# Tracked emergency drainage pump vehicle

**Who needs it**
- Our flood service drains underpasses and underground garages, and builds its own field equipment.
- Trucks can't enter, and nobody should stand in the water. Crews repair the vehicle on site with hand tools.

**Pumping**
- 3,000 m³/h at 10 m total head, measured at the pump outlet.
- Full flow from water 0.8 m deep at the intake, with the vehicle beside it in 0.4 m.
- Intake reaches 150 mm below the tracks over an edge, and travels 700 mm above ground.
- Keep out solids over 30 mm.
- Fit our 250 mm lay-flat hoses. Their V-band couplings close on a 272 mm rim with a 20° back. Hoses run back past the vehicle.
- 3 hours at full flow on one fill; no site power.

**Driving**
- Garages with 2.1 m headroom. At most 2.0 m wide and 3.8 m long when driving.
- At most 4,500 kg, fuelled.
- 2 km/h; climb and turn on a 20 % ramp; cross 150 mm kerbs.
- Wade 0.4 m of silty water, -10 to 40 °C.

**Control**
- Operated from 400 m away.
- Emergency stop to EN ISO 13850, on the vehicle and at the operator.

**Making and cost**
- 40 a year; build cost under €160,000.
- We are a plate and sheet fabricator with a small machine shop. Castings are bought in.
- We can't mill a welded frame longer than 1 m, and have no budget for hard tooling.

## Design

## What 3,000 m³/h asks of the hoses

One 250 mm hose would carry the flow at 17 m/s, a velocity head of 14.7 m. That is more than the whole 10 m, so there are two pumps of 1,500 m³/h. Each delivers 41 kW to the water. I estimate 325 to 360 N m at 1,450 rpm, or up to 55 kW per shaft.

The other load cases are turning on the ramp at 4.5 t, intakes stuck in mud, and a full pump hanging ahead of the tracks. I allow 290 kg a side for slide, pump, water and hose end.

## Getting two pumps to the water

| Question | Chosen | Rejected, and why |
|---|---|---|
| Pump drive | Hydraulic motor, 19 kg | 55 kW four-pole electric motor, about 350 kg, at the nose |
| Lift | Two stages, 650 + 350 mm | One fixed rail would have to end 15 mm below the tracks |
| Spreading the hoses | Straight slides, 400 mm each | A swing arm turns 45° for 400 mm, and its outlet keeps pointing at the mast |
| Lift guides | Bronze shoes on drawn flat bar | Profiled linear rails need milled seats, cost more and suffer in silt |

The pumps hang 1.03 m ahead of the first roller: 580 kg × 1.03 m = 600 kg m. The 535 kg engine, about 1.27 m behind that roller, balances this alone.

The mast tilts 10.7° forward, which nearly plumbs the pumps when the vehicle stands nose up on a 20 % (11.3°) ramp. It tilts back only 2°, where the hood is close. Nose down, the pumps therefore lean about 9°.

## Force at each axis

Cylinders work at 180 bar.

| Axis | Needed | Available |
|---|---|---|
| Each track | Slope 4.3 + turning 9.6 + rolling 1.1 = 15.0 kN | 3,800 N m / 0.208 m = 18.3 kN peak; 14.4 rated |
| Tilt | About 7 kN m, raised and tilted forward | 2 × 35.3 kN × 0.225 m = 15.9 kN m |
| Main lift | 8.6 weight + 2.7 friction = 11.3 kN | 2 × 22.6 = 45 kN |
| Second lift | 7.3 + 5.7 = 13 kN | 2 × 13.8 = 27.6 kN |
| Each slide | 2 × 19 × 0.2 = 7.6 kN friction | 13.8 kN pulling |
| Each impeller | Up to 360 N m | 80 cm³ at 300 bar: 382 N m before losses |

The reserve in the lifts is for stuck intakes. All cylinders have load-holding or check valves, and their stroke ends are the stops.

## A mast we can weld but not mill

At full tilt force each portal post takes 7.95 kN m at the pivot. A solid 50 mm square post with its 70 × 12 rail has a section modulus of 34,600 mm³, which gives 230 MPa. A 50 × 6 tube with the same rail would reach about 380 MPa, above the yield of S355, so the posts are solid.

Welding distortion is taken up by shims. Each shoe has one pack to bring it into line, one to set its play, and one against a welded stop for side thrust.

The cross slides are 100 × 20 drawn bars in acetal liners, inside lipped channels. At full reach 540 mm of bar is still in its channel, and the pump axis at 675 mm lies inside the channel's end at 760.

## Tracks and tub

The undercarriage parts are bought: 300 mm rubber tracks, sealed rollers, travel drives with brakes, and tensioners. Reversing at peak torque pushes an idler back with less than 2 × 18.3 = 37 kN; the recoil spring is preloaded to 38 kN. Each track frame is a separate weldment, bolted and dowelled to two 100 mm cross tubes, so it can be exchanged without cutting.

The tub drains through its belly. Batteries, valves and cabinet stand at 590 mm, and the flywheel housing's plate ends at 447 mm.

## Inside a pump

The mixed-flow impeller runs in an eye of 0.050 m², at 8.3 m/s. Two taper roller bearings carry the shaft in oil, behind a silicon carbide seal. Dirt that passes the seal settles in a well below the bearings and is drained from outside. The strainer floor's hexagons are 25 mm across flats. A 6 mm bar parts each slot of the strainer's ring into two openings of 19 × 24 mm; undivided, the slots would let flat pieces over 50 mm wide pass. With 3 mm corners the two openings measure 9.0 cm², as much as a plain slot of 19 × 50 with 8 mm corners, so the bar costs no suction.

## Materials and processes at 40 a year

| Family | Material | Process, and what it asks |
|---|---|---|
| Tub, mast, track frames | S355; roller beams, boxes and the channels over the lift rods S235 | Cut or folded plate, sawn bar and tube, welded; shims instead of milling |
| Hood, tanks, decks | S235 | Laser-cut (hood front punched), folded; outlines from straight bends |
| Louvres, 2 mm cabinet sheet | DC01 | Laser-cut, some folded |
| Intake, bowl, elbow, impeller | Stainless 304 | Sand-cast on patterns, then machined; draft, and bosses at the screws |
| Pump shaft | Stainless 420 | Turned, ground |
| Guide shoes | Phosphor bronze | Milled from bar |
| Slide liners | Acetal | Milled from flat bar in two settings, as a profile would need its own die |
| Pins | C45 | Turned, zinc-plated |

## Power, hoses and stopping

Two 55 kW shafts through motors and pumps at 90 % each need about 135 kW, so the diesel has 160. The 26 kW of loss goes to a 35 kW oil cooler. At about 34 l/h, the 160 l tank lasts about four hours, as 19 l lie below its feed.

Pump hoses hang in loops under the hood and run out over two rollers as the mast moves. The 41-core loom ends at a junction box with keyed sockets.

The vehicle's stop button and the receiver's stop contacts, in series, hold two relays. The relay contacts lie in series: if either opens, valves centre, pumps unload, brakes set and the engine stops.

## Assembly and service

1. Weld and paint tub and track frames; fit drives, rollers and tracks.
2. Lower in the power pack; fit cooler and tanks.
3. Fit the hood, notched at its foot so that it lifts off with the tanks in place, once the pipes, hoses and leads that run through it or to it are undone.
4. Slide the mast stages together, shim the shoes and pin the mast on; then push in the cross slides.
5. Build each pump on the bench, set it on rests in its cradle, shim and bolt it.

Louvres, lid and covers open the daily service points.

## Check against the brief

| Target | Verdict |
|---|---|
| 3,000 m³/h at 10 m | To be tested; motor torque has almost no margin. 360 N m needs 94 % mechanical efficiency; below that, a larger motor |
| Full flow, 0.8 m and 0.4 m water | To be tested. The bell can lie 0.54 m under, but suction needs an estimated 7.4 to 8.6 m and has 8.2 to 9.6. Against air-drawing vortices the usual rule, D (1 + 2.3 Fr), asks over 2 m of cover, and still 1.3 m with the best wider bell, so a vortex plate must be designed first |
| Intake -150 / +700 mm | Met: -205 / +795. Full depth needs the edge within 0.2 m of the first roller |
| Solids over 30 mm | Met: round solids up to 25 mm can pass, and flat pieces up to 29 mm wide, end on. Corner to corner the floor's hexagons measure 29 mm and the ring's openings 28 |
| Hose coupling | Met: 272 mm rim, 20° back |
| Hoses run back past the vehicle | Missed without guiding. They clear the hood, but cabinet, tanks and the lift cylinders' hoses stand further out. Each elbow must be turned outward by one screw pitch, 30°, to lead its hose round them; the motor turns along, so its own hoses need a new run |
| 3 hours | Met by calculation: 141 l / 34 l/h = 4.1; at the engine's full 160 kW still 3.5 |
| Headroom, width, length | Met: 1,913, 1,735 and 3,360 mm. Slides out, the arms span 2,040 |
| 4,500 kg | About 3,300 dry plus 250 of fluids; to be weighed |
| 2 km/h | By calculation 34 l/min / (25 cm³ × 45) = 30 turns a minute, 2.4 before leakage; with a tenth lost 2.1, to be measured |
| 20 % ramp, turning | Torque suffices by calculation, at peak only. Grip to be tested: 15.0 kN is about all that a track can hold at a friction of 0.7. The sprocket should be raised clear of the ground: contact falls from 1.76 to 1.39 m, and the need to 13.0 kN |
| 150 mm kerb | Clearance met with the mast raised: portal feet at 200. Climbing to be tested |
| Wade 0.4 m | To be tested: on level ground the flywheel housing's plate clears the water by only 47 mm, without waves or slope, so the housing must be sealed |
| -10 to 40 °C | To be tested |
| 400 m control | Missed for sight: the one camera looks ahead, and shows neither the ground behind nor that beside the slides. Receiver rated 500 m; to be tested underground, with the picture's delay and dropouts |
| EN ISO 13850 | To be validated; performance level c, the least allowed, has yet to be worked out for button, radio and relays |
| Repair on site with hand tools | Not shown: bolts and covers suit them, but pumps, track units and engine also need a hoist. Which repairs are meant must be asked |
| €160,000 | Not costed, which must be done before release; bought undercarriage, plain guides and sand castings serve it |

Trade-offs, the last two still open:
- On a level floor in 0.4 m of water the bell is only about 0.23 m under with the strainer 0.1 m off the ground, so flow must be cut.
- At 8.5 m/s each metre of hose costs about 0.2 m of head.
- The 90 l oil tank turns over in about 17 s at 310 l/min. A baffle helps; foaming must be tested, and the tank enlarged if it occurs.
- No axis has an encoder, so the operator steers by sight. From 400 m away that could crush someone unseen, so cameras must show the ground ahead, behind and beside both slides. They need more inputs on the video link, and lamps at the sides, as the present four face ahead and behind.

The model that follows still lacks the turned elbows with their motors' new hose runs, the vortex plates, the raised sprockets, the flywheel housing's seal, and the added cameras, lamps and video inputs. Next:
1. Find the blind spots round the vehicle in the dark, with the mast low and high. Holds up release.
2. Lay the 250 mm hoses past the vehicle, and the turned motors' hoses with the slides in and out, at every intake height. Holds up release.
3. Design the vortex plates and test them at full flow with the bell 0.54 m under. Holds up release.
4. Cost the vehicle. Holds up release.

design.py (build123d, millimetres) builds the pieces and their assembly, and ends with product, the parts list, where each made piece names the folder of its shop programs. Its other words: bodies: what moves as one, the first standing still; joins: how the copies of a body hold; joints: a tree, each at 0 in the pose drawn; stops: copies that meet at the end of a range; loops: pins that close a linkage; couples: gears, screws, belts and cables; rolls: how it runs on the floor; cables: drawn only; order: each copy with the way it comes from, and how far; show: about six seconds of the product at work; along: threaded on before the wire is fixed; yearly: how many are made in a year; spec: the ratings, loads, sizes and flows of such a product; drives: what moves each axis; tools: tool points with their payload. Part 1 of 7:

FILE: design.py
"""Tracked emergency drainage pump vehicle, 3,000 m3/h. +x is its left, -y its front, z = 0 the floor."""
import math
from functools import cache

from build123d import *


PITCH = {3: 0.5, 4: 0.7, 5: 0.8, 6: 1, 8: 1.25, 10: 1.5, 12: 1.75, 16: 2, 20: 2.5, 24: 3}  # ISO 261 coarse
CLEAR = {3: 3.4, 4: 4.5, 5: 5.5, 6: 6.6, 8: 9, 10: 11, 12: 13.5, 16: 17.5, 20: 22}  # ISO 273 medium
HEXAGON = {6: (10, 4), 8: (13, 5.3), 10: (16, 6.4), 12: (18, 7.5), 16: (24, 10), 20: (30, 12.5)}  # across flats, head height
NUT_HEIGHT = {8: 6.8, 20: 18}
CAP_HEAD = {3: (5.5, 2.5), 4: (7, 3), 5: (8.5, 4), 6: (10, 5), 8: (13, 6), 10: (16, 8), 12: (18, 10), 16: (24, 14)}  # diameter, key
BUTTON_HEAD = {5: (9.5, 2.75, 3), 6: (10.5, 3.3, 4)}  # diameter, height, key
WELD_NUT, NUT_HOLE = {5: (15.5, 8, 5), 6: (18.5, 10, 7)}, {5: 7, 6: 8}  # flange, across flats, height; the hole for its pilot
LEFT, RIGHT, FRONT, REAR, UP, DOWN = (1, 0, 0), (-1, 0, 0), (0, -1, 0), (0, 1, 0), (0, 0, 1), (0, 0, -1)
SIDES = (1, -1)  # odd copies lie on the left

# Track units; (y, z) are the vehicle's
TRACK_X, TRACK_WIDTH, TRACK_LINKS = 690, 300, 46
BAND, LUG_HEIGHT, HORN_HEIGHT = 24, 22, 30
RUN_Z = BAND + LUG_HEIGHT  # the track's inner face on the ground
HORNS = (20, 40)  # guide horns, from the track's middle
SPROCKET_R, SPROCKET_TEETH, SPROCKET_WIDTH = 196, 12, 30
SPROCKET = (1785, RUN_Z + SPROCKET_R)
IDLER_R, IDLER, IDLER_HUB = 170, (-105, 322), 83
ROLLER_R, ROLLER_PITCH = 70, 355
ROLLER_Z = RUN_Z + ROLLER_R
FIRST_ROLLER = (30, ROLLER_Z)
ROLLERS = [(350 + ROLLER_PITCH * k, ROLLER_Z) for k in range(4)]
BOTTOM_ROLLERS = [FIRST_ROLLER, *ROLLERS]
TOP_ROLLER_R, TOP_ROLLER = 112, (790, 380)
AXLE_D, AXLE_THREAD = 40, 25
BEAM_HALF, BEAM_TOP, BEAM_EDGE, BEAM_Y, FRAME_T = 110, 228, 122, (175, 1530), 8
BOX_HALF, BOX_HEIGHT, BOX_WALL = 70, 170, 6
FRONT_BOX_Y, REAR_BOX_Y = (BEAM_Y[0], 660), (920, BEAM_Y[1])
END_T, REAR_END_T, END_Z = 10, 25, (100, 408)
GUARD_INSIDE, GUARD_Y = BEAM_HALF - FRAME_T, -170
GUSSET_Y = (490, 1200)
GREASE_PORT, GREASE_SCREWS, SPRING_PORT, SPRING_SCREWS = (320, 350), 45, (630, 305), 55
BOX_PORTS = ((36, GREASE_PORT), (25, SPRING_PORT))  # a grease coupler and the valve's socket spanner pass the first
GREASE_HEAD, GREASE_VALVE = (60, 36), (16, 12, 19)  # the ram's head, across its flats and long; the valve's thread, its length and hexagon
BOX_SCREWS = [(GREASE_PORT[0] + s * GREASE_SCREWS, GREASE_PORT[1]) for s in SIDES] + [(SPRING_PORT[0], SPRING_PORT[1] + s * SPRING_SCREWS) for s in SIDES]
TAB_HALF, TAB_Z, MUD_SLOT, MUD_SLOT_X = (118, 102), ROLLER_Z - 22, (70, 14), 76  # the slots lie clear of the bends
RECOIL_D, RECOIL_WIRE, RECOIL_PITCH = 122, 26, 32  # 38 kN as fitted; the drive's peak pushes the idler back with 34
YOKE_T, YOKE_HEIGHT, YOKE_Y, YOKE_BACK_T = 20, 90, (-140, 85), 20  # the recoil spring goes in between the yoke's guides
YOKE_SCREWS, YOKE_PLAY, GUIDE_T, GUIDE_Y = 22, 0.5, 15, (-160, 30)
GUIDE_WIDTHS = (60, 40)  # bars over and under the yoke's arms, and beside them
DRIVE_PLATE_T, DRIVE_FACE = 30, -55  # the travel drive's flange, from the track's middle; the plate takes the spring's full recoil
DRIVE_ROOT = BEAM_Y[1] + REAR_END_T
DRIVE_SPIGOT, DRIVE_CIRCLE, DRIVE_BOLTS, DRIVE_END, DRIVE_PORTS = 165, 200, 9, -190, (30, 45)
HUB_D, HUB_END, HUB_CIRCLE = 200, 135, 228

# Tub and fenders
TUB_X, TUB_T, TUB_Y, BELLY_Z, BELLY_T = 430, 10, (-90, 2172), 230, 6
TUB_FRONT_T = 12
DECK_Z, DECK_T = 590, 8
UNDER_DECK = DECK_Z - DECK_T
FENDER_X, FENDER_Y, NOSE_X = 840, (-150, 2060), 546
NOSE_PATH, NOSE_R, SKIRT, SKIRT_T = [(FENDER_Y[0], DECK_Z), (-275, DECK_Z), (-381, 476)], 160, 30, 5
FLAP_Z = 450
CROSS_TUBE, CROSS_WALL, CROSS_Y, CROSS_Z = 100, 6, (320, 1250), 295
TRACK_PAD, TRACK_FLANGE, TRACK_JOINT_Z = (260, 25), (230, 20), (236, 389)  # length and thickness of the plates that bolt a track frame to a cross tube
TRACK_JOINT_X = TRACK_X - BOX_HALF - TRACK_PAD[1]
TRACK_BOLTS, TRACK_DOWEL, DOWEL = [(s * 85, z) for s in SIDES for z in (268, 356)], (85, 312), (12, 40)  # (y from the tube, z); the dowel's size
OUTRIGGER_Y, OUTRIGGER, REAR_DECK = (180, 800, 1400, 1900), (85, 140), 125  # the knees end short of the track
SHELF_Z, SHELF_T, MOUNT_X, MOUNT_Y, MOUNT_HEIGHT = 505, 12, 330, (840, 1640), 55
VALVE_DECK_END, BATTERY_DECK = 190, (-135, 310, 720)  # its free edge x, from y, to y
SIDE_SLOT, SIDE_SLOT_Z = (130, 80, 25), 290  # for the travel hoses: width, height, corner radius
FRONT_SLOT, FRONT_SLOT_AT = (70, 120, 20), (375, 500)  # for the lift hoses

# Mast
POST, POST_WALL, POST_X = 50, 6, 265
RAIL_WIDTH, RAIL_T = 70, 12  # bright drawn flat, EN 10278 h11, stitch-welded from both sides in a jig
MAST_HALF = POST_X + POST / 2
RAIL_EDGE = MAST_HALF - RAIL_WIDTH  # the shoes grip this inner edge
PORTAL_Y, PORTAL_Z, HEAD_BEAM, CAP_T = -260, (200, 1475), 60, 12  # y: the rail's front face
PORTAL_BACK = PORTAL_Y + RAIL_T + POST
PORTAL_TOP = PORTAL_Z[1] + HEAD_BEAM + CAP_T
PORTAL_CAP_HALF, EAR_T, EAR_LENGTH = 385, 6, 160
SHORT_Y, SHORT_Z, FOOT_T = -395, (180, 1020), 20
SHORT_BACK = SHORT_Y + RAIL_T + POST
SHORT_TOP = SHORT_Z[1] + HEAD_BEAM + CAP_T
HEAD_BEAMS = [(y + HEAD_BEAM / 2, z + HEAD_BEAM / 2) for y, z in ((PORTAL_Y, PORTAL_Z[1]), (SHORT_Y, SHORT_Z[1]))]
SHORT_CAP_HALF, CAP_LIP, BEAM_CAP_T = 365, (25, 5), 3
SHOE_WIDTH, SHOE_LIP, SHOE_HEIGHT, SHOE_GRIP, SHOE_PLAY, SHOE_SCREWS = 45, 15, 80, 15, 0.3, 22
SHOE_SCREW, SHOE_SCREW_X, SHOE_HOLE, SHIM_T, KEEPER_T = 12, RAIL_EDGE - 15, 15, 1.5, 18  # the wide holes let a shoe be shimmed 1.5 in or out
SHOE_STOP, STOP_HOLE, STOP_LAND_X = 40, 20, 140  # the square bar behind each shoe, the way through it for a grease gun, and where its weld's land ends
SHOE_PAD_X = (STOP_LAND_X, RAIL_EDGE + 10)
SHOE_PAD_HOLES = SHOE_SCREW_X - sum(SHOE_PAD_X) / 2
SHOE_BACK, SHOE_HEEL, KEEPER_Y = SHIM_T - RAIL_T / 2 - SHOE_LIP, RAIL_T / 2 + SHOE_PLAY - SHIM_T, RAIL_T / 2 + SHOE_PLAY  # from the rail's middle
SHOE_NIPPLE, KEEPER_HOLES = (0, -2, SHOE_GRIP - SHOE_WIDTH), SHOE_SCREW_X - RAIL_EDGE - SHOE_GRIP + SHOE_WIDTH / 2
CROSSBAR_T, CROSSBAR_Z = 20, (460, 980)
CARRIAGE_T, CARRIAGE_HALF, CARRIAGE_Z, CARRIAGE_SHOE_Z = 20, 407, (400, 782), (555, 738)
CARRIAGE_BACK = SHORT_Y - SHOE_LIP
RAM_X, MAIN_RAM_Y, SECOND_RAM_Y = 327, -232, -362
MAIN_LIFT, SECOND_LIFT, SIDE_TRAVEL, TILT = (-200, 450), (-330, 20), 400, (-2, 10.7)  # each ends with its cylinders' stroke
MAIN_BARREL, SECOND_BARREL, RAM_HEAD, RAM_SCREWS, RAM_SHELF_T = 795, 452, 64, 23, 20
VALVE_PORTS = (MAIN_BARREL - 56, MAIN_BARREL - 96)
ROD_COLLAR, ROD_WASHER = (44, 10), (21, 37, 3)  # the collar bears the stud's 110 kN of preload at 100 MPa; ISO 7089 M20
ROD_STUD = CAP_T + ROD_WASHER[2] + NUT_HEIGHT[20] + 5
PIVOT, TILT_X, LUG_T, LUG_REACH, LUG_R, TILT_GAP, TILT_PIN = (-140, 520), 150, 15, 50, 35, 31, 25
TIE_BAR, TIE_BACK = (80, 30), PORTAL_BACK + 8
BUSH_D, BUSH_LENGTH, PIVOT_LUG_T = 32, 30, 25
CLIP_GROOVE = (0.8, 2.3)  # past the lugs; 0.2 wider than DIN 471's
CLAMP, CLAMP_PITCH, CLAMP_RISE, THIN_HOSE = (36, 30, 30), 20, 16.5, 13  # DIN 3015-3 twin clamp
PAD_CLAMP, ARCH_CLAMP = (195, -294), (95, 995)  # (x, y) under each upper shoe pad; (x, z) behind the upper crossbar
TILT_CYLINDER = dict(bore=50, rod=30, tube=60, pin=25, eye=30, closed=318, stroke=50, necks=(40, 28), bare=12, base=22, piston=40, elbows=0)
SIDE_CYLINDER = dict(bore=40, rod=25, tube=50, pin=20, eye=25, closed=611, stroke=SIDE_TRAVEL, necks=(36, 48), bare=42, base=18, piston=32, elbows=20)

# Cross slides: the upper one carries the left pump
CHANNEL_HEIGHT, CHANNEL_DEPTH, CHANNEL_WALL, CHANNEL_X, CHANNEL_Z = 140, 70, 10, (-500, 760), (712, 470)
CHANNEL_LENGTH = CHANNEL_X[1] - CHANNEL_X[0]
CHANNEL_BACK = CARRIAGE_BACK - CARRIAGE_T
CHANNEL_FRONT = CHANNEL_BACK - CHANNEL_DEPTH
LIP_DEPTH, LIP_HEIGHT, LIP_SCREWS = 25, 30, (-615, -310, 0, 310, 615)
LIP_BEVEL = 8  # 45 degrees, for the butt weld to the channel's flange, which fills it and is ground flush
LINER_ROOM = CHANNEL_DEPTH - CHANNEL_WALL - LIP_DEPTH
LINER_DEPTH, LINER_PEGS = LINER_ROOM - 0.4, [10.5 if z else CLEAR[6] for z in LIP_SCREWS]  # fixed in the middle, the liner can grow 2 at each end
SLIDER_HEIGHT, SLIDER_T, SLIDER_X, SLIDER_PLAY = 100, 20, (-180, 620), 0.4  # bright drawn flat, EN 10278 h11
SLIDER_Y = CHANNEL_BACK - CHANNEL_WALL - LINER_ROOM / 2
ARM_DEPTH, ARM_HEIGHT, ARM_X = 120, 45, (-50, SLIDER_X[1])  # the arm's inner end lies behind the pump
ARM_BACK = SLIDER_Y - SLIDER_T / 2
SIDE_RAM_Y, SIDE_RAM_RISE, SIDE_ANCHOR_X, SIDE_GAP, SIDE_LUG_T, SIDE_PIN = -548, 88, (-31, 398), 26, 10, 20
ANCHOR_T, ANCHOR_RISE = 20, 50
CRADLE_T, CRADLE_BACK, CRADLE_Z, STRUT_T, STRUT_HALF = 10, -800, (610, 790), 12, (85, 105)
CRADLE_BACK_T = 15  # the back carries the cheeks' moment in to the struts

# Water pumps; z counts from the joint between intake and bowl
PUMP_X, PUMP_Y, PUMP_Z = 275, -1000, 565
PUMP_WALL, FLANGE_T, FLANGE_SCREWS, SPIGOT_HEIGHT, RECESS_DEPTH = 7, 9, 12, 7.5, 8
BOSS_D, BOSS_HEIGHT = 20, (14, 24, 16)  # round the screws: intake, bowl below, bowl above
LOWER_FLANGE_R, LOWER_CIRCLE, LOWER_SPIGOT_R = 154, 300, 141
UPPER_FLANGE_R, UPPER_CIRCLE, UPPER_SPIGOT_R = 184, 350, 160
BOWL_R, BOWL_HEIGHT = 168, 259
THROAT_R, THROAT_Z, BELL_R, BELL_Z = 115, -68, 175, -172
# The blades start above the throat, in an eye of 0.050 m2. At 1,500 m3/h and 1,450 rpm that is 8.3 m/s and needs 7.4 to 8.6 m of NPSH;
# half a metre under water and 100 over the ground, the strainer leaves 8.2 to 9.6 m.
EYE_R, EYE_Z = 133, (-16, 26)  # the bore that the blades run in, from the intake into the bowl
STRAINER_T, STRAINER_Z, STRAINER_SLOTS, STRAINER_SLOT, STRAINER_BAR = 3, (-240, -162), 40, (19, 24), 6  # the bar parts each slot into two openings, 28 from corner to corner
FLOOR_T, FLOOR_HOLE, FLOOR_WEB = 10, 25, 5  # the strainer's floor is three fifths open
PUMP_LUG_X, PUMP_LUG_Z, PUMP_LUG_HALF, PUMP_LUG_PITCH, PUMP_LUG_THREAD = 195, 127, 60, 90, 20
CRADLE_HALF, PUMP_REST = PUMP_LUG_X + SHIM_T, (20, 20, 80)
PUMP_LUG_HOLES = [(y, PUMP_LUG_Z + z) for y in (PUMP_LUG_PITCH / 2, -PUMP_LUG_PITCH / 2) for z in (PUMP_LUG_PITCH / 2, -PUMP_LUG_PITCH / 2)]
PUMP_BAR = 2  # against a shut outlet
VANES, BLADES, BLADE_T, TIP_GAP = 5, 7, 6, 0.8
BLADE_Z, BLADE_ROWS = (-21, 30), ((26, 66, 88), (80, 37, 79), (140, 23, 47))  # radius, degrees at the leading and the trailing edge: 10 m of head at 1,500 m3/h
ELBOW_ROWS = [(0, BOWL_HEIGHT + FLANGE_T, 0, 166), (2, 330, 6, 163), (20, 386, 22, 153), (66, 430, 42, 141), (118, 453, 55, 131), (160, 475, 60, 126)]  # y, z, lean, radius
OUTLET_LENGTH, OUTLET_RIM = 40, (10, 7, 20)  # flange for the V-band coupling and soft seal of a 250 mm lay-flat hose: height, width, degrees of its back
NECK_R, PAD, PAD_Z, PAD_T = 74, 150, 583, 22
MOTOR_PILOT, MOTOR_PILOT_DEPTH, MOTOR_CIRCLE, MOTOR_FLANGE_T, MOTOR_SHAFT = 125, 32, 160, 20, 30  # ISO 3019-2, 125 four-bolt
MOTOR_PORT, HOSE_END = (108, 38, 180), (165, 75)  # the ports' place over the pad; where the hose ends point down
MOTOR_DRAIN, DRAIN_ELBOW = (84, 0, 55), (46, 70)  # the case drain's mouth over the pad; its elbow's reach and drop
VENT = (112, 32, 526)
SAE_BOLTS, SAE_HEAD, SAE_CLAMP = (25.4, 11.9), (41.3, 8.8), (71, 60, 19)  # ISO 6162-2 DN19 split flange
SAE_HOLES = [(s * MOTOR_PORT[1] + t * SAE_BOLTS[0], MOTOR_PORT[2] + u * SAE_BOLTS[1]) for s in SIDES for t in SIDES for u in SIDES]
OIL_FILLER, OIL_DRAIN, DRAIN_BOSS, DRAIN_PIPE = (-82, 0, 536), (0, 174, 68), 30, (67, 200)  # the bearing oil's ports, M16 x 1.5; the pipe's ends, M10 x 1
CARTRIDGE_D, CARTRIDGE_FLANGE, CARTRIDGE_CIRCLE, CARTRIDGE_Z, HUB_FACE, HUB_T = 115, 156, 136, (78, 267), 90, 12
HUB_BELLY, HUB_TOP, VANE_LINE = 120, 250, ((42, 86), (7, 155), (-2, 235))
HUB_DRAIN, HUB_DRAINS = 5, 2  # the water in the hub runs out past the rim of the cartridge's flange
BEARING_BORE, BEARING_OD, BEARING_T, BEARING_Z = 50, 90, 21.75, (107.75, 217)  # 30210; z of the cups' backs
COLUMN_D, COLUMN_BORE, COLUMN_Z = 100, 90, (242, PAD_Z - MOTOR_PILOT_DEPTH - 1)
COLUMN_SEAT, COLUMN_RELIEF, PILOT_WALL = (505, 520), 104, 10  # in the elbow
LEAD_IN_Z = COLUMN_SEAT[1] + (COLUMN_RELIEF - COLUMN_D) / 2 / math.tan(math.radians(30))
SEAL_D, SEAL_SEAT, SEAL_PLATE_Z = 45, (63, 10), 52  # EN 12756, head 30 long
OIL_WAY, OIL_FLOOR = 6, OIL_DRAIN[2] - 2  # the drain leaves 1 under the oil room's floor and 21 under the lower bearing
CUP_SEAT, SEAL_GRIP = BEARING_OD - 0.03, 0.08  # N7; the seal's rubber cup and bellows grip by 0.5 more
IMPELLER_BORE, IMPELLER_Z = 35, (-26, SEAL_PLATE_Z - 30)
COUPLING_D, COUPLING_Z, SHAFT_TOP = 55, (434, 545), 489
IMPELLER_KEY, COUPLING_KEY = (10, 8, 40, 5), (8, 7, 50, 4)  # width, height, length, depth in the shaft

# Hood; outlines are (y, z), from the rear foot over the top to the front foot
HOOD_X, HOOD_T, HOOD_Y, HOOD_FOOT = 500, 3, (-150, 2175), 32
LOW_ROOF, HIGH_ROOF = 1362, 1548
HOOD_LINE = [(HOOD_Y[1], DECK_Z), (HOOD_Y[1], 1395), (2050, HIGH_ROOF), (1200, HIGH_ROOF), (1070, LOW_ROOF), (72, LOW_ROOF), (HOOD_Y[0], 1140), (HOOD_Y[0], DECK_Z)]
HOOD_SEAMS = (2010, 160)  # where rear, top and front sheets meet
HOOD_INSIDE = HOOD_X - HOOD_T
HOOD_BOLTS = [(HOOD_X + 19, y) for y in (-100, 650, 1030, 1780, 2120)]
VENT_PITCH, VENT_HOLE, VENT_FIELD, VENT_COUNT = 12, 8, (360, 964), (12, 26)
HOSE_PORT, HOSE_PORT_Z = (360, 400), 865  # in the front wall, tall enough for the hoses to follow the lifts
GUIDE_ROLLER, ROLLER_SPAN, CHEEK_T = (50, 350), 372, 4  # the hoses run over rollers at the port's upper and lower edge
GUIDE_ROLLERS = [(HOOD_Y[0] + 20, HOSE_PORT_Z + s * (HOSE_PORT[1] / 2 - 30)) for s in SIDES]
LID_HALF, LID_Y = 492, (82, 1055)
LID_SCREWS = [(s * 470, y) for s in (1, -1) for y in (220, 620, 1020)] + [(x, 110) for x in (-280, 0, 280)]
ACCESS, SERVICE = (-34, 758, 672, 1117), (900, 1240, 604, 680)
LOUVRE = [(855, 757), (1226, 757), (1226, 935), (1716, 935), (1716, 1250), (855, 1250)]
LOUVRE_SCREWS = [(878, 1225), (1692, 1225), (878, 780), (1085, 775), (1692, 1022)]
PIPE_NOTCH, PIPE_PLATE_SCREWS = (1450, LOUVRE[4][0], 1038, 1153), [(1696, 1060), (1696, 1131)]  # open to the rear, so that the louvre slides forward off the return pipe
RIGHT_LOUVRE, RIGHT_LOUVRE_SCREWS = [LOUVRE[0], (LOUVRE[4][0], LOUVRE[0][1]), *LOUVRE[4:]], [*LOUVRE_SCREWS[:3], (1692, 780)]  # it opens on the engine's filters
LOUVRE_T, SLAT_T, SLAT_TOP, SLAT_PITCH, SLAT_START = 2, 1.5, 1238, 41, 922
SLAT_END = {"long": 1660, "middle": 1440, "short": 1185}
LEFT_SLATS = ["long"] * 2 + ["middle"] * 3 + ["long"] * 2 + ["short"] * 4
RIGHT_SLATS = ["long"] * 11
SLAT_PATH = [(0, 0), (0, -9), (17, -22), (20, -37)]
GAUGES, GAUGE_D = [(230 + 101 * k, 1200) for k in range(4)], 63
AERIAL = (119, 1290)
LAMP_X, LAMP_Y, BEACON = 445, (115, 1975), (-180, 260)
FILLER, CAMERA, PUCK, WHIP = (-163, 1300), (-50, 1300), (85, 1300), (-362, 1530)
ROOF_BOX_X, ROOF_BOX_Y, ROOF_BOX_TOP, ROOF_BOX_FOOT = 315, (1470, 1830), 1913, 30
BOX_HANDLE = (1742, 1830)
ROOF_BOX_SCREWS = [(s * (ROOF_BOX_X + 19), y) for s in (1, -1) for y in (1600, 1790)]
FLAP_X, FLAP_SPAN, FLAP_WIDTH, FLAP_SCREWS = 149, (1590, 1872), 254, (-105, -35, 35, 105)
FLAP_SCREW_Z, FLAP_PIN, FLAP_STOP = FLAP_SPAN[0] + 14, (FLAP_SPAN[0] - 6, 4.6), 70  # the pin's z and its distance from the box; degrees
INTAKE_STUB, CLEANER_BOLTS = (60, 1650), [(-150, 1560), (-150, 1740), (170, 1560), (170, 1740)]
CONDUIT, SUCTION, DRAIN_PORTS, SENSOR_PORT = (300, 632), (1500, 672), ((1315, 712), (1375, 712)), (1880, 960)  # (y, z) of what passes the hood's left side
FUEL_FEED, FUEL_RETURN, SENDER_PORT = (1100, 630), (795, 1305), (728, 1233)  # and its right side
SENSOR_GROMMET, HOSE_GROMMET, AERIAL_GROMMET = (12, 6), (22, 16), (10, 4)  # the hole in the sheet, the way through
WIDE_NOTCH, NARROW_NOTCH, NOTCH_R = (310, 155), (110, 75), 20  # width and height; open at the foot, so that the hood lifts off the loom and the tanks' lines
NOTCHES = {1: [(NARROW_NOTCH, CONDUIT[0]), (WIDE_NOTCH, 1430)], -1: [(NARROW_NOTCH, FUEL_FEED[0] + 25)]}
HEADER, HEADER_DEPTH, HEADER_STUB = (-172, 78, -95, 55), 183, 25  # the coolant's header tank, about its filler
HEADER_SCREWS, HEADER_OUTLET, HEADER_VENTS = [(x, y) for x in (-152, 58) for y in (-50, 35)], (-137, -20), ((35, -35), (35, -65))  # (x, y), (x, y) and (y, z)

# Tanks
TANK_X, TANK_T, TANK_FLOOR, TANK_EAR = (555, 838), 4, 6, 26
TANK_Z = DECK_Z + TANK_FLOOR
OIL_TANK = [(2020, TANK_Z), (2020, 926), (1908, 1035), (1724, 1035), (1632, 948), (1238, 948), (1108, 818), (1108, TANK_Z)]
FUEL_TANK = [(2020, TANK_Z), (2020, 750), (835, 750), (835, 1200), (620, 1200), (0, 905), (0, TANK_Z)]  # 160 l; its low end is the step to the right louvre
MANHOLE, MANHOLE_D, MANHOLE_CIRCLE, MANHOLE_BORE = (1550, 770), 244, 208, 170
TANK_PAD_T, FILTER, FILTER_BOLTS, BREATHER, LEVEL_SENSOR, FUEL_CAP = 12, (650, 1816), 52, (790, 1835), (745, 1775), (700, SENDER_PORT[0])
SPIGOT_D, SPIGOT_WALL, SPIGOT_LENGTH, NIPPLE_BORE, NIPPLE_LENGTH = 90, 4, 65, 9, 30
SUCTION_FLANGE, SUCTION_FLANGE_T, VALVE_FLANGE_T = (136, 152, 14), 25, 20
SUCTION_HOLES = [(s * 69.9 / 2, t * 120.7 / 2) for s in SIDES for t in SIDES]  # ISO 6162-1 DN89, four M16
SUCTION_FACE, SUCTION_STEM, BELLOWS = TANK_X[0] - SPIGOT_LENGTH - SUCTION_FLANGE_T, 340, (124, 130, 50)  # the bellows' diameter, free length and cuff
RETURN_NIPPLE, COCK_STEM = (620, FUEL_RETURN[0]), 136  # the fuel comes back through the tank's top, into its air space
DRAIN_BORE, FUEL_MANHOLE, BAFFLE = 19, (470, 800), (1680, 830)  # the case drains' nipples; (y, z); the baffle's place and its top
SUMP, TANK_SOCKET, COCK_LENGTH = (sum(TANK_X) / 2, OIL_TANK[0][0], TANK_Z + 15), (18, 26, 12), 38  # each tank's drain plug, M18 x 1.5
GASKET_T, GASKET_FITTED, MANHOLE_RING_T, MANHOLE_COVER_T = 2, 1.7, 12, 8
PIPE_D, PIPE_WALL, PIPE_R, PIPE_Y, PIPE_Z, PIPE_FLANGE_Y, PIPE_FLANGE_T, PIPE_BOLTS = 50, 3, 100, 1500, 1112, 1745, 12, 32

# Cabinet
CABINET_X, CABINET_Y, CABINET_TOP, CABINET_T, CABINET_FLOOR = (535, 762), (-60, 415), 1030, 2, 6
CABINET_BOLTS = [(x, y) for x in (610, 725) for y in (10, 350)]
DOOR_X, DOOR_Z, WINDOW = (765, 785), (640, 1032), (45, 300, 820, 995)
HINGE, HINGE_Z, LATCH = (777, -54), (720, 950), (362, 833)
DOORWAY, DOOR_STOP = (-17, 380, 658, 1005), 99  # degrees, where the door's edge meets the hinges' cranks
GASKET_SPAN, DOOR_GASKET = (-30, 411, 645, 1025), (20, 30)  # width and free height; the shut door squeezes it to 21
ISOLATOR, STOP_BUTTON = (650, 735), (690, 950)
PANEL_X, DISPLAY_X = 555, 725
CONTROLLER, FUSE_BOX, RECEIVER, DISPLAY, BOARD = (85, 745), (15, 915), (335, 915), (172, 908), (280, 745)  # (y, z) of their middles
BOARD_SIZE, BOARD_HOLES, BOARD_GAP = (120, 90), (55, 40), 8
BOARD_PLUGS = {"supply": (-38, -34), "valves": (38, -34), "button": (-25, 34), "receiver": (25, 34)}
CONDUIT_D, AERIAL_PORT, JUNCTION, JUNCTION_EARS = 50, (205, 1012), (464, 440), 77
VIDEO_LINK, SOCKET_TOP = (JUNCTION[0], 640), DECK_Z + 62
JUNCTION_SCREWS = [(x, y + s * JUNCTION_EARS) for x, y in (JUNCTION, VIDEO_LINK) for s in SIDES]
LOOM_SOCKET, JUNCTION_SOCKETS, LINK_SOCKETS = (22, 0, -51), [(14, 12 * (-1) ** k, 17 * (k // 2) - 31) for k in range(12)], [(14, -12, y) for y in (-45, -15, 15, 45)]

CRANK_Z, FLYWHEEL_Y, FAN_Z, FAN_Y = 680, 780, 960, 1830
BELL_D, BELL_BORE, BELL_CIRCLE, BELL_BOLTS = 450, 409.6, 428.6, 12  # SAE 3 housing
PUMP_PLATE_T, PLATE_SPIGOT = 15, 5
OIL_PUMP_Y = FLYWHEEL_Y - PUMP_PLATE_T
OIL_PILOT, OIL_PUMP_BOLTS = 127, 57.25  # SAE C four-bolt
SUCTION_X, SUCTION_END, SUCTION_DROP, RETURN_DROP = 290, 600, 160, 140
TURBO, SILENCER, SILENCER_Y = (-250, 1470, 1200), (-250, 1440), (1400, 1900)
TAIL_Z = SILENCER[1] + 35
EXHAUST_GASKET, STAY, STAY_X, STAY_Y, STAY_FOOT, STAY_BOLTS = 1.5, (40, 10), -115, (1440, 1700), 1166, 18  # two stays carry the silencer on the cylinder head
STAY_FACES = list(zip(STAY_Y, (REAR, FRONT)))  # where they are bolted on, and the way in
COOLER_HALF, COOLER_Y, COOLER_TOP = 420, (1900, 2060), 1340
SHROUD_Y, SHROUD_BORE = FAN_Y - 7, 600  # two thirds of the blades' depth run in the shroud
DUCT_Y, DUCT_GAP, DUCT_FOOT, COOLER_SEAL = COOLER_Y[1] - 40, 10, DECK_Z + 12, (30, 14)
COOLER_BOLTS = [(465, y) for y in (1930, 2030)]
COOLANT_TOP, COOLANT_LOW, COOLER_OIL = (300, 1280), (-320, 660), ((320, PIPE_Z), (375, 760))  # (x, z)
COOLANT_STUB_Y, COOLANT_STUB, COOLER_VENT = 1715, 50, (200, 1322)  # the engine's stubs for the fill and vent lines, and their height; the radiator's vent
BATTERY_X, BATTERY_Y, BATTERY_HEIGHT, FUSE_HEIGHT = (-226, -402), (350, 680), 215, 40
BATTERY_BOLTS = [(x, y) for x in BATTERY_X for y in (BATTERY_Y[0] - 16, BATTERY_Y[1] + 16)]
POLES, BATTERY_TOP = (BATTERY_Y[0] + 35, BATTERY_Y[1] - 35), DECK_Z + BATTERY_HEIGHT
# ISO 8434-1 swivel hose ends by the hose's bore: thread, pitch, the nut's flats, the ferrule's diameter, length from the port's cone
FITTING = {6: (14, 1.5, 17, 18, 45), 10: (18, 1.5, 22, 23, 55), 12: (22, 1.5, 27, 27, 60), 19: (36, 2, 46, 40, 85), 38: (52, 2, 60, 58, 100)}
NUT_GRIP, PORT_THREAD = 10, 13
DECK_ENDS = {"Cylinder hose end": 6, "Bank hose end": 10, "Track hose end": 12, "Motor hose end": 19, "Cooler hose end": 38}
VALVE_Y, VALVE_TOP, SECTION, PORT_HALF = 30, 700, 40, 25
BANKS = {1: [225 + SECTION * k for k in range(5)], -1: [315 + SECTION * k for k in range(2)]}  # the sections, from the vehicle's middle outward; the inlet cover lies inboard of them
VALVE_X, PORT_Y, BANK_END, BANK_FEET = BANKS[1], (VALVE_Y + PORT_HALF, VALVE_Y - PORT_HALF), 32, 60
BANK_BOLTS = {s: [(s * x, VALVE_Y + t * BANK_FEET) for x in (BANKS[s][0] - SECTION, BANKS[s][-1] + BANK_END) for t in SIDES] for s in SIDES}
BANK_PORTS = {s: [(dn, s * x, y) for dn, x in ((10, BANKS[s][0] - SECTION), *[(6, x) for x in BANKS[s][:-1]], (12, BANKS[s][-1])) for y in PORT_Y] for s in SIDES}
PAIRED_X, TEE_HEIGHT, TEE_REACH, TEE_SWING = VALVE_X[1:4], 50, 45, 117  # each tee's branch is swung out of the row, so that all outlets stand 40 or more apart
MANIFOLD_HALF, MANIFOLD_Y, MOTOR_HOSE_X, DRAIN_HOSE_X = 155, (-65, 185), (44, 88), 118
MOTOR_PORTS, FEED_PORT_Y, RETURN_PORT_Y, CASE_PORT, BANK_RETURN = ((70, 105), (108, 30)), (145, 65), -25, (138, 95), (132, 160)  # the DN19 ports stand 80 or more apart
MANIFOLD_PORTS = [(dn, s * x, y) for s in SIDES for dn, (x, y) in ((19, MOTOR_PORTS[0]), (19, MOTOR_PORTS[1]), (6, CASE_PORT), (10, BANK_RETURN))] + [(19, 0, y) for y in FEED_PORT_Y] + [(38, 0, RETURN_PORT_Y)]
MANIFOLD_BOLTS = [(s * x, y) for s in SIDES for x, y in ((MANIFOLD_HALF + 12, 128), (MANIFOLD_HALF - 20, MANIFOLD_Y[0] + 15))]
VALVE_BOLTS = BANK_BOLTS[1] + BANK_BOLTS[-1] + MANIFOLD_BOLTS
TEE_TOP, RISER_Y = VALVE_TOP + TEE_HEIGHT, (VALVE_DECK_END + 35, VALVE_DECK_END + 80)
EARTH = (464, 1250)  # on the right deck, bare of paint


# ---------------------------------------------------------------- features that many pieces share
CUT = Mode.SUBTRACT
STANDING = (Align.CENTER, Align.CENTER, Align.MIN)


def rect(u0, u1, v0, v1, radius=0, mode=Mode.ADD):
    with Locations(((u0 + u1) / 2, (v0 + v1) / 2)):
        if radius:
            RectangleRounded(abs(u1 - u0), abs(v1 - v0), radius, mode=mode)
        else:
            Rectangle(abs(u1 - u0), abs(v1 - v0), mode=mode)


def outline(*corners, mode=Mode.ADD):
    """A polygon; a third number rounds that corner."""
    points = [c[:2] for c in corners]
    turn = sum(a[0] * b[1] - a[1] * b[0] for a, b in zip(points, points[1:] + points[:1]))
    with BuildSketch() as shape:
        Polygon(*(points if turn > 0 else points[::-1]), align=None)
        for c in corners:
            if len(c) > 2 and c[2]:
                fillet(shape.vertices().sort_by_distance((c[0], c[1], 0))[0], c[2])
    add(shape.sketch, mode=mode)


def holes(d, *spots):
    with Locations(*spots):
        Circle(d / 2, mode=CUT)


def grid(us, vs):
    return [(u, v) for u in us for v in vs]


def about(middle, half):
    return middle + half, middle - half


def ring(d, count, centre=(0, 0), start=0):
    turns = [math.radians(start + 360 * k / count) for k in range(count)]
    return [(centre[0] + d / 2 * math.cos(a), centre[1] + d / 2 * math.sin(a)) for a in turns]


def beside(path, gap, radius=0):
    """The path moved to its left by gap. Its corners get the radius that the function radius gives for the turn there."""
    ways = [(Vector(*b) - Vector(*a)).normalized() for a, b in zip(path, path[1:])]
    moved = []
    for point, a, b in zip(path, ways[:1] + ways, ways + ways[-1:]):
        normal = Vector(-(a.Y + b.Y), a.X + b.X) / (1 + a.dot(b))
        moved.append((point[0] + gap * normal.X, point[1] + gap * normal.Y, radius(a.cross(b).Z) if radius and a != b else 0))
    return moved


def folded(path, thickness, radius):
    """The section of a folded sheet that lies to the left of path."""
    outline(*beside(path, 0, lambda turn: radius + thickness * (turn > 0)),
            *beside(path, thickness, lambda turn: radius + thickness * (turn < 0))[::-1])


def block(x0, x1, y0, y1, z0, z1, radius=0, mode=Mode.ADD):
    with BuildPart() as box:
        with BuildSketch(Plane.XY.offset(min(z0, z1))):
            rect(x0, x1, y0, y1, radius)
        extrude(amount=abs(z1 - z0))
    add(box.part, mode=mode)


def peg(d, at, way, length, mode=Mode.ADD):
    with Locations(aim(at, way)):
        Cylinder(d / 2, length, align=STANDING, mode=mode)


def bore(d, at, way, depth):
    peg(d, at, way, depth, CUT)


def hexagon(flats, z0, z1):
    with BuildPart() as prism:
        with BuildSketch(Plane.XY.offset(z0)):
            RegularPolygon(flats / 2, 6, major_radius=False)
        extrude(amount=z1 - z0)
    add(prism.part)


def tapped(d, at, way, depth):
    """A blind thread and the drilled hole under it."""
    bore(d, at, way, depth)
    bore(round(d - PITCH[d], 1), at, way, depth + 2 * PITCH[d])


def turned(*profile, mode=Mode.ADD):
    """A round body about z from (radius, z) corners."""
    with BuildPart() as body:
        with BuildSketch(Plane.XZ):
            outline(*profile)
        revolve(axis=Axis.Z)
    add(body.part, mode=mode)


def plate(length, width, thickness, radius=0):
    with BuildPart() as piece:
        with BuildSketch():
            rect(*about(0, length / 2), *about(0, width / 2), radius)
        extrude(amount=thickness)
    return piece.part


def box_tube(width, height, wall, length):
    with BuildPart() as tube:
        with BuildSketch():
            RectangleRounded(width, height, 1.5 * wall)
            RectangleRounded(width - 2 * wall, height - 2 * wall, 0.5 * wall, mode=CUT)
        extrude(amount=length)
    return tube.part


def gusset(reach, height, thickness, land=10):
    with BuildPart() as piece:
        with BuildSketch():
            outline((0, 0), (reach, 0), (reach, land), (land, height), (0, height))
        extrude(amount=thickness)
    return piece.part


def edging(width, height, radius, sheet):
    """Rubber trim round an opening in a sheet that lies on z = 0."""
    with BuildPart() as trim:
        for z, thick, lap in ((-2, 2, 3), (0, sheet, 0), (sheet, 2, 3)):
            with BuildSketch(Plane.XY.offset(z)):
                rect(*about(0, width / 2 + lap), *about(0, height / 2 + lap), radius and radius + lap)
                rect(*about(0, width / 2 - 2), *about(0, height / 2 - 2), radius and radius - 2, CUT)
            extrude(amount=thick)
    return trim.part


# ---------------------------------------------------------------- places
def aim(at, way, first=None):
    """The piece's z points along way, its x along first."""
    return Plane(origin=at, z_dir=way, x_dir=first).location


def side(x, y=0, z=0):
    """For a piece drawn in (y, z) that grows from x to the left."""
    return aim((x, y, z), LEFT, REAR)


def across(y, x=0, z=0):
    """For a piece drawn in (x, z) that grows from y to the front."""
    return aim((x, y, z), FRONT, LEFT)


def pair(x, thickness, y=0, z=0):
    return [side(x, y, z), side(-x - thickness, y, z)]


def flipped(v, s):
    return (s * v[0], v[1], v[2])


def both(at, way):
    return [aim(flipped(at, s), flipped(way, s)) for s in SIDES]


# ---------------------------------------------------------------- standard parts
@cache
def hex_bolt(d, length):
    flats, high = HEXAGON[d]
    with BuildPart() as bolt:
        with BuildSketch():
            RegularPolygon(flats / 2, 6, major_radius=False)
        extrude(amount=high)
        peg(d, (0, 0, 0), DOWN, length)
    return bolt.part


@cache
def hex_nut(d):
    with BuildPart() as nut:
        with BuildSketch():
            RegularPolygon(HEXAGON[d][0] / 2, 6, major_radius=False)
            Circle(d / 2, mode=CUT)
        extrude(amount=NUT_HEIGHT[d])
    return nut.part


@cache
def weld_nut(d):
    flange, flats, high = WELD_NUT[d]
    with BuildPart() as nut:
        with BuildSketch():
            RegularPolygon(flats / 2, 6, major_radius=False)
        extrude(amount=high)
        peg(flange, (0, 0, 0), UP, 2)
        peg(NUT_HOLE[d] - 0.1, (0, 0, 0), DOWN, 1)
        bore(d, (0, 0, -1), UP, high + 1)
    return nut.part


@cache
def cap_screw(d, length):
    head, key = CAP_HEAD[d]
    with BuildPart() as screw:
        turned((0, -length), (d / 2, -length), (d / 2, 0), (head / 2, 0), (head / 2, d), (0, d))
        with BuildSketch(Plane.XY.offset(d)):
            RegularPolygon(key / 2, 6, major_radius=False)
        extrude(amount=-0.55 * d, mode=CUT)
    return screw.part


@cache
def button_screw(d, length):
    head, high, key = BUTTON_HEAD[d]
    with BuildPart() as screw:
        turned((0, -length), (d / 2, -length), (d / 2, 0), (head / 2, 0), (head / 2, 0.2 * high), (0.3 * head, high), (0, high))
        with BuildSketch(Plane.XY.offset(high)):
            RegularPolygon(key / 2, 6, major_radius=False)
        extrude(amount=-0.6 * high, mode=CUT)
    return screw.part


def set_screw(d, length):
    with BuildPart() as screw:
        turned((0, -length), (0.4 * d, -length), (d / 2, 0.1 * d - length), (d / 2, 0), (0, 0))
        with BuildSketch():
            RegularPolygon(d / 4, 6, major_radius=False)
        extrude(amount=-0.52 * d, mode=CUT)
    return screw.part


def plain_ring(inner, outer, thickness):
    with BuildPart() as disc:
        turned((inner / 2, 0), (outer / 2, 0), (outer / 2, thickness), (inner / 2, thickness))
    return disc.part


def dowel(d, length):
    """ISO 8734, m6."""
    with BuildPart() as pin:
        Cylinder(d / 2 + 0.01, length, align=STANDING)
        chamfer(pin.edges().filter_by(GeomType.CIRCLE), 1)
    return pin.part


def screw_plug(d, length, flats, height, way=0):
    """Its thread lies below z = 0; a gland has a way through."""
    with BuildPart() as plug:
        hexagon(flats, 0, height)
        peg(d, (0, 0, 0), DOWN, length)
        if way:
            bore(way, (0, 0, height), DOWN, height + length)
    return plug.part


def circlip(groove, width):
    """DIN 471, 1.2 thick."""
    with BuildPart() as clip:
        with BuildSketch():
            Circle(groove / 2 + width)
            rect(-6, 6, -groove / 2 - 4, 0, 1)
            Circle(groove / 2, mode=CUT)
            rect(-2, 2, -groove, 0, mode=CUT)
        extrude(amount=1.2)
    return clip.part


def o_ring(inner, cord):
    with BuildPart() as seal:
        Torus((inner + cord) / 2, cord / 2)
    return seal.part


def parallel_key(width, height, length):
    """DIN 6885 A, lying along x."""
    with BuildPart() as key:
        with BuildSketch():
            SlotOverall(length, width)
        extrude(amount=height)
    return key.part


def ring_nut(thread, outside, height):
    with BuildPart() as nut:
        Cylinder(outside / 2, height, align=STANDING)
        Cylinder(thread / 2, height, align=STANDING, mode=CUT)
        with PolarLocations(outside / 2, 4):
            Box(5, 6, height, align=STANDING, mode=CUT)
    return nut.part


# ---------------------------------------------------------------- track units
TRACK_WHEELS = [(FIRST_ROLLER, ROLLER_R), (SPROCKET, SPROCKET_R), (TOP_ROLLER, TOP_ROLLER_R), (IDLER, IDLER_R)]


def track_turns():
    """For each wheel, the angles at which the track meets and leaves it."""
    leaves = []
    for (a, ra), (b, rb) in zip(TRACK_WHEELS, TRACK_WHEELS[1:] + TRACK_WHEELS[:1]):
        leaves.append(math.atan2(b[1] - a[1], b[0] - a[0]) - math.acos((ra - rb) / math.dist(a, b)))
    return [(meets, meets + (leaves[k] - meets) % math.tau) for k, meets in enumerate(leaves[-1:] + leaves[:-1])]


def on_wheel(k, angle, out):
    (y, z), r = TRACK_WHEELS[k]
    return Vector(y + (r + out) * math.cos(angle), z + (r + out) * math.sin(angle))


def track_loop(out):
    turns = track_turns()
    with BuildSketch() as loop:
        with BuildLine():
            for k, (a, b) in enumerate(turns):
                ThreePointArc(on_wheel(k, a, out), on_wheel(k, (a + b) / 2, out), on_wheel(k, b, out))
                Line(on_wheel(k, b, out), on_wheel((k + 1) % 4, b, out))
        make_face()
    return loop.sketch


def track_links(shift):
    """A place for each link on the cord line, x along the track and y inward; the first lies under the sprocket."""
    turns, runs = track_turns(), []
    for k in (1, 2, 3, 0):
        a, b = turns[k]
        runs += [(k, a, b, (b - a) * (TRACK_WHEELS[k][1] + BAND / 2)), (k, b, b, (on_wheel((k + 1) % 4, b, 0) - on_wheel(k, b, 0)).length)]
    pitch, places = sum(run[3] for run in runs) / TRACK_LINKS, []
    for link in range(TRACK_LINKS):
        along = (link + shift) * pitch
        for k, a, b, length in runs:
            if along <= length:
                angle = a + (b - a) * along / length
                point = on_wheel(k, angle, BAND / 2) + Vector(-math.sin(angle), math.cos(angle)) * (along if a == b else 0)
                places.append(Location(point, math.degrees(angle) + 90))
                break
            along -= length
    return places


def make_rubber_track():
    with BuildPart() as track:
        extrude(track_loop(BAND) - track_loop(0), amount=TRACK_WIDTH / 2, both=True)
        for s, shift in ((1, 0.5), (-1, 0.25)):  # tread bars, staggered
            with BuildSketch(Plane.XY.offset(s * HORNS[0])):
                with Locations(*track_links(shift)):
                    Polygon((-28, 0), (-19, -BAND / 2 - LUG_HEIGHT), (19, -BAND / 2 - LUG_HEIGHT), (28, 0), align=None)
            extrude(amount=s * (TRACK_WIDTH / 2 - HORNS[0]))
            with BuildSketch(Plane.XY.offset(s * HORNS[0])):  # horns of the steel cores
                with Locations(*track_links(0.5)):
                    Polygon((22, 0), (9, BAND / 2 + HORN_HEIGHT), (-9, BAND / 2 + HORN_HEIGHT), (-22, 0), align=None)
            extrude(amount=s * (HORNS[1] - HORNS[0]))
        with BuildSketch():  # windows for the sprocket
            with Locations(*track_links(0)):
                Rectangle(56, 2 * BAND)
        extrude(amount=SPROCKET_WIDTH / 2 + 2, both=True, mode=CUT)
        split(bisect_by=Plane.ZX)  # the bars on the ground are pressed flat
    return track.part


def drive_holes(circle, centre=(0, 0)):
    return ring(circle, DRIVE_BOLTS, centre, start=90)


def make_sprocket():
    with BuildPart() as wheel:
        with BuildSketch():
            Circle(SPROCKET_R)
            with PolarLocations(SPROCKET_R, SPROCKET_TEETH):
                Polygon((-4, -25), (BAND - 2, -11), (BAND - 2, 11), (-4, 25), align=None)
            Circle(HUB_D / 2 + 0.1, mode=CUT)
            holes(CLEAR[12], *drive_holes(HUB_CIRCLE))
            holes(44, *ring(310, 12, start=15))
        extrude(amount=SPROCKET_WIDTH / 2, both=True)
    return wheel.part

def make_travel_motor():
    """Piston motor, brake and counterbalance valve; z points out of the vehicle."""
    with BuildPart() as motor:
        turned((0, DRIVE_END + 50), (DRIVE_SPIGOT / 2, DRIVE_END + 50), (DRIVE_SPIGOT / 2, DRIVE_FACE), (115, DRIVE_FACE), (115, -36), (70, -36), (70, 40), (0, 40))
        block(-55, 55, -45, 65, DRIVE_END, DRIVE_END + 50, 12)
        for x, y in drive_holes(DRIVE_CIRCLE):
            bore(12, (x, y, DRIVE_FACE), UP, 18)
    return motor.part


def make_travel_hub():
    """The planetary gear's turning housing."""
    face = -SPROCKET_WIDTH / 2
    with BuildPart() as hub:
        turned((70.1, -35.8), (126, -35.8), (126, face), (HUB_D / 2, face), (HUB_D / 2, -face), (HUB_D / 2 - 4, 4 - face), (HUB_D / 2 - 4, HUB_END - 12), (HUB_D / 2, HUB_END - 12), (HUB_D / 2, HUB_END, 4),
               (0, HUB_END), (0, 40.2), (70.1, 40.2))
        for x, y in drive_holes(HUB_CIRCLE):
            bore(12, (x, y, face), DOWN, 19)
        for x, y in ring(172, 10):
            peg(12, (x, y, HUB_END), UP, 3)
        for x, y in ring(HUB_D + 28, 10, start=18):  # the cover's rim is scalloped between its screws
            bore(40, (x, y, HUB_END), DOWN, 12)
    return hub.part


def axle(length):
    with BuildPart() as shaft:
        turned((0, -length / 2), (AXLE_D / 2, -length / 2), (AXLE_D / 2, -length / 2 + 18), (24, -length / 2 + 18), (24, length / 2 - 18), (AXLE_D / 2, length / 2 - 18), (AXLE_D / 2, length / 2), (0, length / 2))
        for s in SIDES:
            bore(16, (0, 0, s * length / 2), (0, 0, -s), AXLE_THREAD)
    return shaft.part


def wheel_on_axle(length, *half):
    """A sealed wheel from half of its outside, with the bore that its axle runs in."""
    inside = [(AXLE_D / 2 + 0.1, half[-1][1]), (AXLE_D / 2 + 0.1, length / 2 - 17.8), (24.1, length / 2 - 17.8)]
    corners = [*half, *inside]
    with BuildPart() as wheel:
        turned(*corners, *[(c[0], -c[1], *c[2:]) for c in corners[::-1]])
    return wheel.part


ROLLER_AXLE, TOP_AXLE = 2 * GUARD_INSIDE, 2 * BEAM_HALF
TENSIONER_LENGTH = FRONT_BOX_Y[1] - YOKE_Y[1] - YOKE_BACK_T
GREASE_AT = GREASE_PORT[0] - YOKE_Y[1] - YOKE_BACK_T
GREASE_MOUTHS = [(s * GREASE_HEAD[0] / 2, IDLER[1] - GREASE_PORT[1], GREASE_AT) for s in SIDES]


def roller(radius, length, half):
    waist = radius - HORN_HEIGHT - 5
    return wheel_on_axle(length, (waist, HORNS[1] + 2), (radius, HORNS[1] + 4), (radius, half, 3), (radius - 14, half), (radius - 18, half - 5), (34, half - 5), (32, length / 2 - 2))


def make_idler():
    return wheel_on_axle(IDLER_HUB, (IDLER_R, 18, 3), (IDLER_R - 22, 18), (IDLER_R - 30, 7), (56, 7), (46, IDLER_HUB / 2 - 2))


def make_tensioner():
    """Grease ram and recoil spring, along z from the yoke to the bulkhead. The ram's head has a port to each side, in line with the box's"""
    length, r, core = TENSIONER_LENGTH, RECOIL_D / 2, RECOIL_D / 2 - RECOIL_WIRE
    seat, head = about(GREASE_AT, GREASE_HEAD[1] // 2)
    with BuildPart() as ram:
        coils = [corner for z in range(seat + 16, seat + 16 + 9 * RECOIL_PITCH, RECOIL_PITCH) for corner in ((core, z), (r, z, 11), (r, z + RECOIL_WIRE, 11), (core, z + RECOIL_WIRE))]
        turned((0, 0), (34, 0), (34, 22), (20, 22), (20, 90), (34, 90), (34, head), (r, head), (r, seat + 12), (core, seat + 12), *coils, (core, length - 22), (r, length - 22), (r, length), (0, length))
        bore(16, (0, 0, length), DOWN, AXLE_THREAD)
        for s, mouth in zip(SIDES, GREASE_MOUTHS):
            block(mouth[0], s * RECOIL_D, -r, r, head, seat, mode=CUT)
            bore(GREASE_VALVE[0], mouth, (-s, 0, 0), GREASE_VALVE[1] + 2)
            bore(12, (s * YOKE_SCREWS, 0, 0), UP, 20)
    return ram.part


def make_grease_valve():
    """Grease goes in at its nipple; one turn back lets it out and slackens the track"""
    with BuildPart() as valve:
        add(screw_plug(*GREASE_VALVE, 18))
        turned((0, 18), (4, 18), (4, 21), (2.2, 22), (2.2, 24), (3.25, 25.5), (2, 28), (0, 28))
    return valve.part


def make_roller_beam():
    with BuildPart() as beam:
        with BuildSketch(Plane.XZ.offset(-BEAM_Y[1])):
            folded([(BEAM_HALF, TAB_Z), (BEAM_HALF, BEAM_TOP), (-BEAM_HALF, BEAM_TOP), (-BEAM_HALF, TAB_Z)], FRAME_T, 10)
        extrude(amount=BEAM_Y[1] - BEAM_Y[0])
        with BuildSketch(Plane.YZ):
            rect(*BEAM_Y, 0, BEAM_EDGE)
            for y, _ in ROLLERS:  # tabs for the axles
                outline((y - TAB_HALF[0], BEAM_EDGE), (y - TAB_HALF[1], TAB_Z), (y + TAB_HALF[1], TAB_Z), (y + TAB_HALF[0], BEAM_EDGE), mode=CUT)
            with Locations(*ROLLERS):
                Circle(CLEAR[16] / 2)
        extrude(amount=BEAM_HALF, both=True, mode=CUT)
        with BuildSketch(Plane.XY.offset(BEAM_TOP)):  # the rollers are hosed down through these
            with Locations(*grid(about(0, MUD_SLOT_X), [y for y, _ in ROLLERS])):
                SlotOverall(*MUD_SLOT, rotation=90)
        extrude(amount=-FRAME_T, mode=CUT)
    return beam.part


def on_front_box(s, y, z):
    """A place on the outer wall, in the box's coordinates."""
    return s * BOX_HALF, z - BEAM_TOP - BOX_HEIGHT / 2, FRONT_BOX_Y[1] - y


def front_box(s):
    """The inner wall stays whole for the track pad."""
    with BuildPart() as box:
        add(box_tube(2 * BOX_HALF, BOX_HEIGHT, BOX_WALL, FRONT_BOX_Y[1] - FRONT_BOX_Y[0]))
        for d, spot in (*BOX_PORTS, *grid([6], BOX_SCREWS)):
            bore(d, on_front_box(s, *spot), (-s, 0, 0), BOX_WALL)
    return box.part


def make_left_front_box():
    return front_box(1)


def make_right_front_box():
    return front_box(-1)


def make_rear_box():
    return box_tube(2 * BOX_HALF, BOX_HEIGHT, BOX_WALL, REAR_BOX_Y[1] - REAR_BOX_Y[0])


def make_bulkhead():
    with BuildPart() as wall:
        with BuildSketch():
            rect(-BOX_HALF, BOX_HALF, BEAM_TOP, BEAM_TOP + BOX_HEIGHT, 6)
            holes(CLEAR[16], (0, IDLER[1]))
        extrude(amount=END_T)
    return wall.part


def make_front_end_plate():
    with BuildPart() as wall:
        with BuildSketch():
            rect(*about(0, BEAM_HALF + 4), *END_Z, 6)
            holes(RECOIL_D + 4, (0, IDLER[1]))
        extrude(amount=END_T)
    return wall.part


def make_rear_end_plate():
    """It spreads the drive plate's moment over beam and box. Toward the tub it is full width, for that plate's inner weld"""
    with BuildPart() as wall:
        with BuildSketch():
            rect(-BEAM_HALF, BEAM_HALF, END_Z[0], BEAM_TOP + 4, 6)
            rect(-BEAM_HALF, BOX_HALF + 16, *END_Z, 6)
        extrude(amount=REAR_END_T)
    return wall.part


def make_idler_guard():
    with BuildPart() as guard:
        with BuildSketch():
            outline((BEAM_Y[0] - END_T, 112), (BEAM_Y[0] - END_T, 400), (GUARD_Y, 400, 8), (GUARD_Y, 252, 8), (-25, 92, 8), (60, 92))
            holes(CLEAR[16], FIRST_ROLLER)
        extrude(amount=FRAME_T)
    return guard.part


def make_yoke_guide():
    """It runs back to the end plate, and so ribs the guard behind the lashing ring"""
    return plate(GUIDE_WIDTHS[0], GUIDE_T, BEAM_Y[0] - END_T - GUIDE_Y[0])


def make_side_guide():
    return plate(GUIDE_WIDTHS[1], GUIDE_T, GUIDE_Y[1] - GUIDE_Y[0])


def make_yoke_arm():
    with BuildPart() as arm:
        Box(YOKE_T, YOKE_HEIGHT, YOKE_Y[1] - YOKE_Y[0], align=STANDING)
        bore(CLEAR[16], (-YOKE_T / 2, 0, YOKE_Y[1] - IDLER[0]), LEFT, YOKE_T)
    return arm.part


def make_yoke_plate():
    with BuildPart() as back:
        with BuildSketch():
            Rectangle(IDLER_HUB + 2 * YOKE_T, YOKE_HEIGHT)
            holes(CLEAR[12], (YOKE_SCREWS, 0), (-YOKE_SCREWS, 0))
        extrude(amount=YOKE_BACK_T)
    return back.part
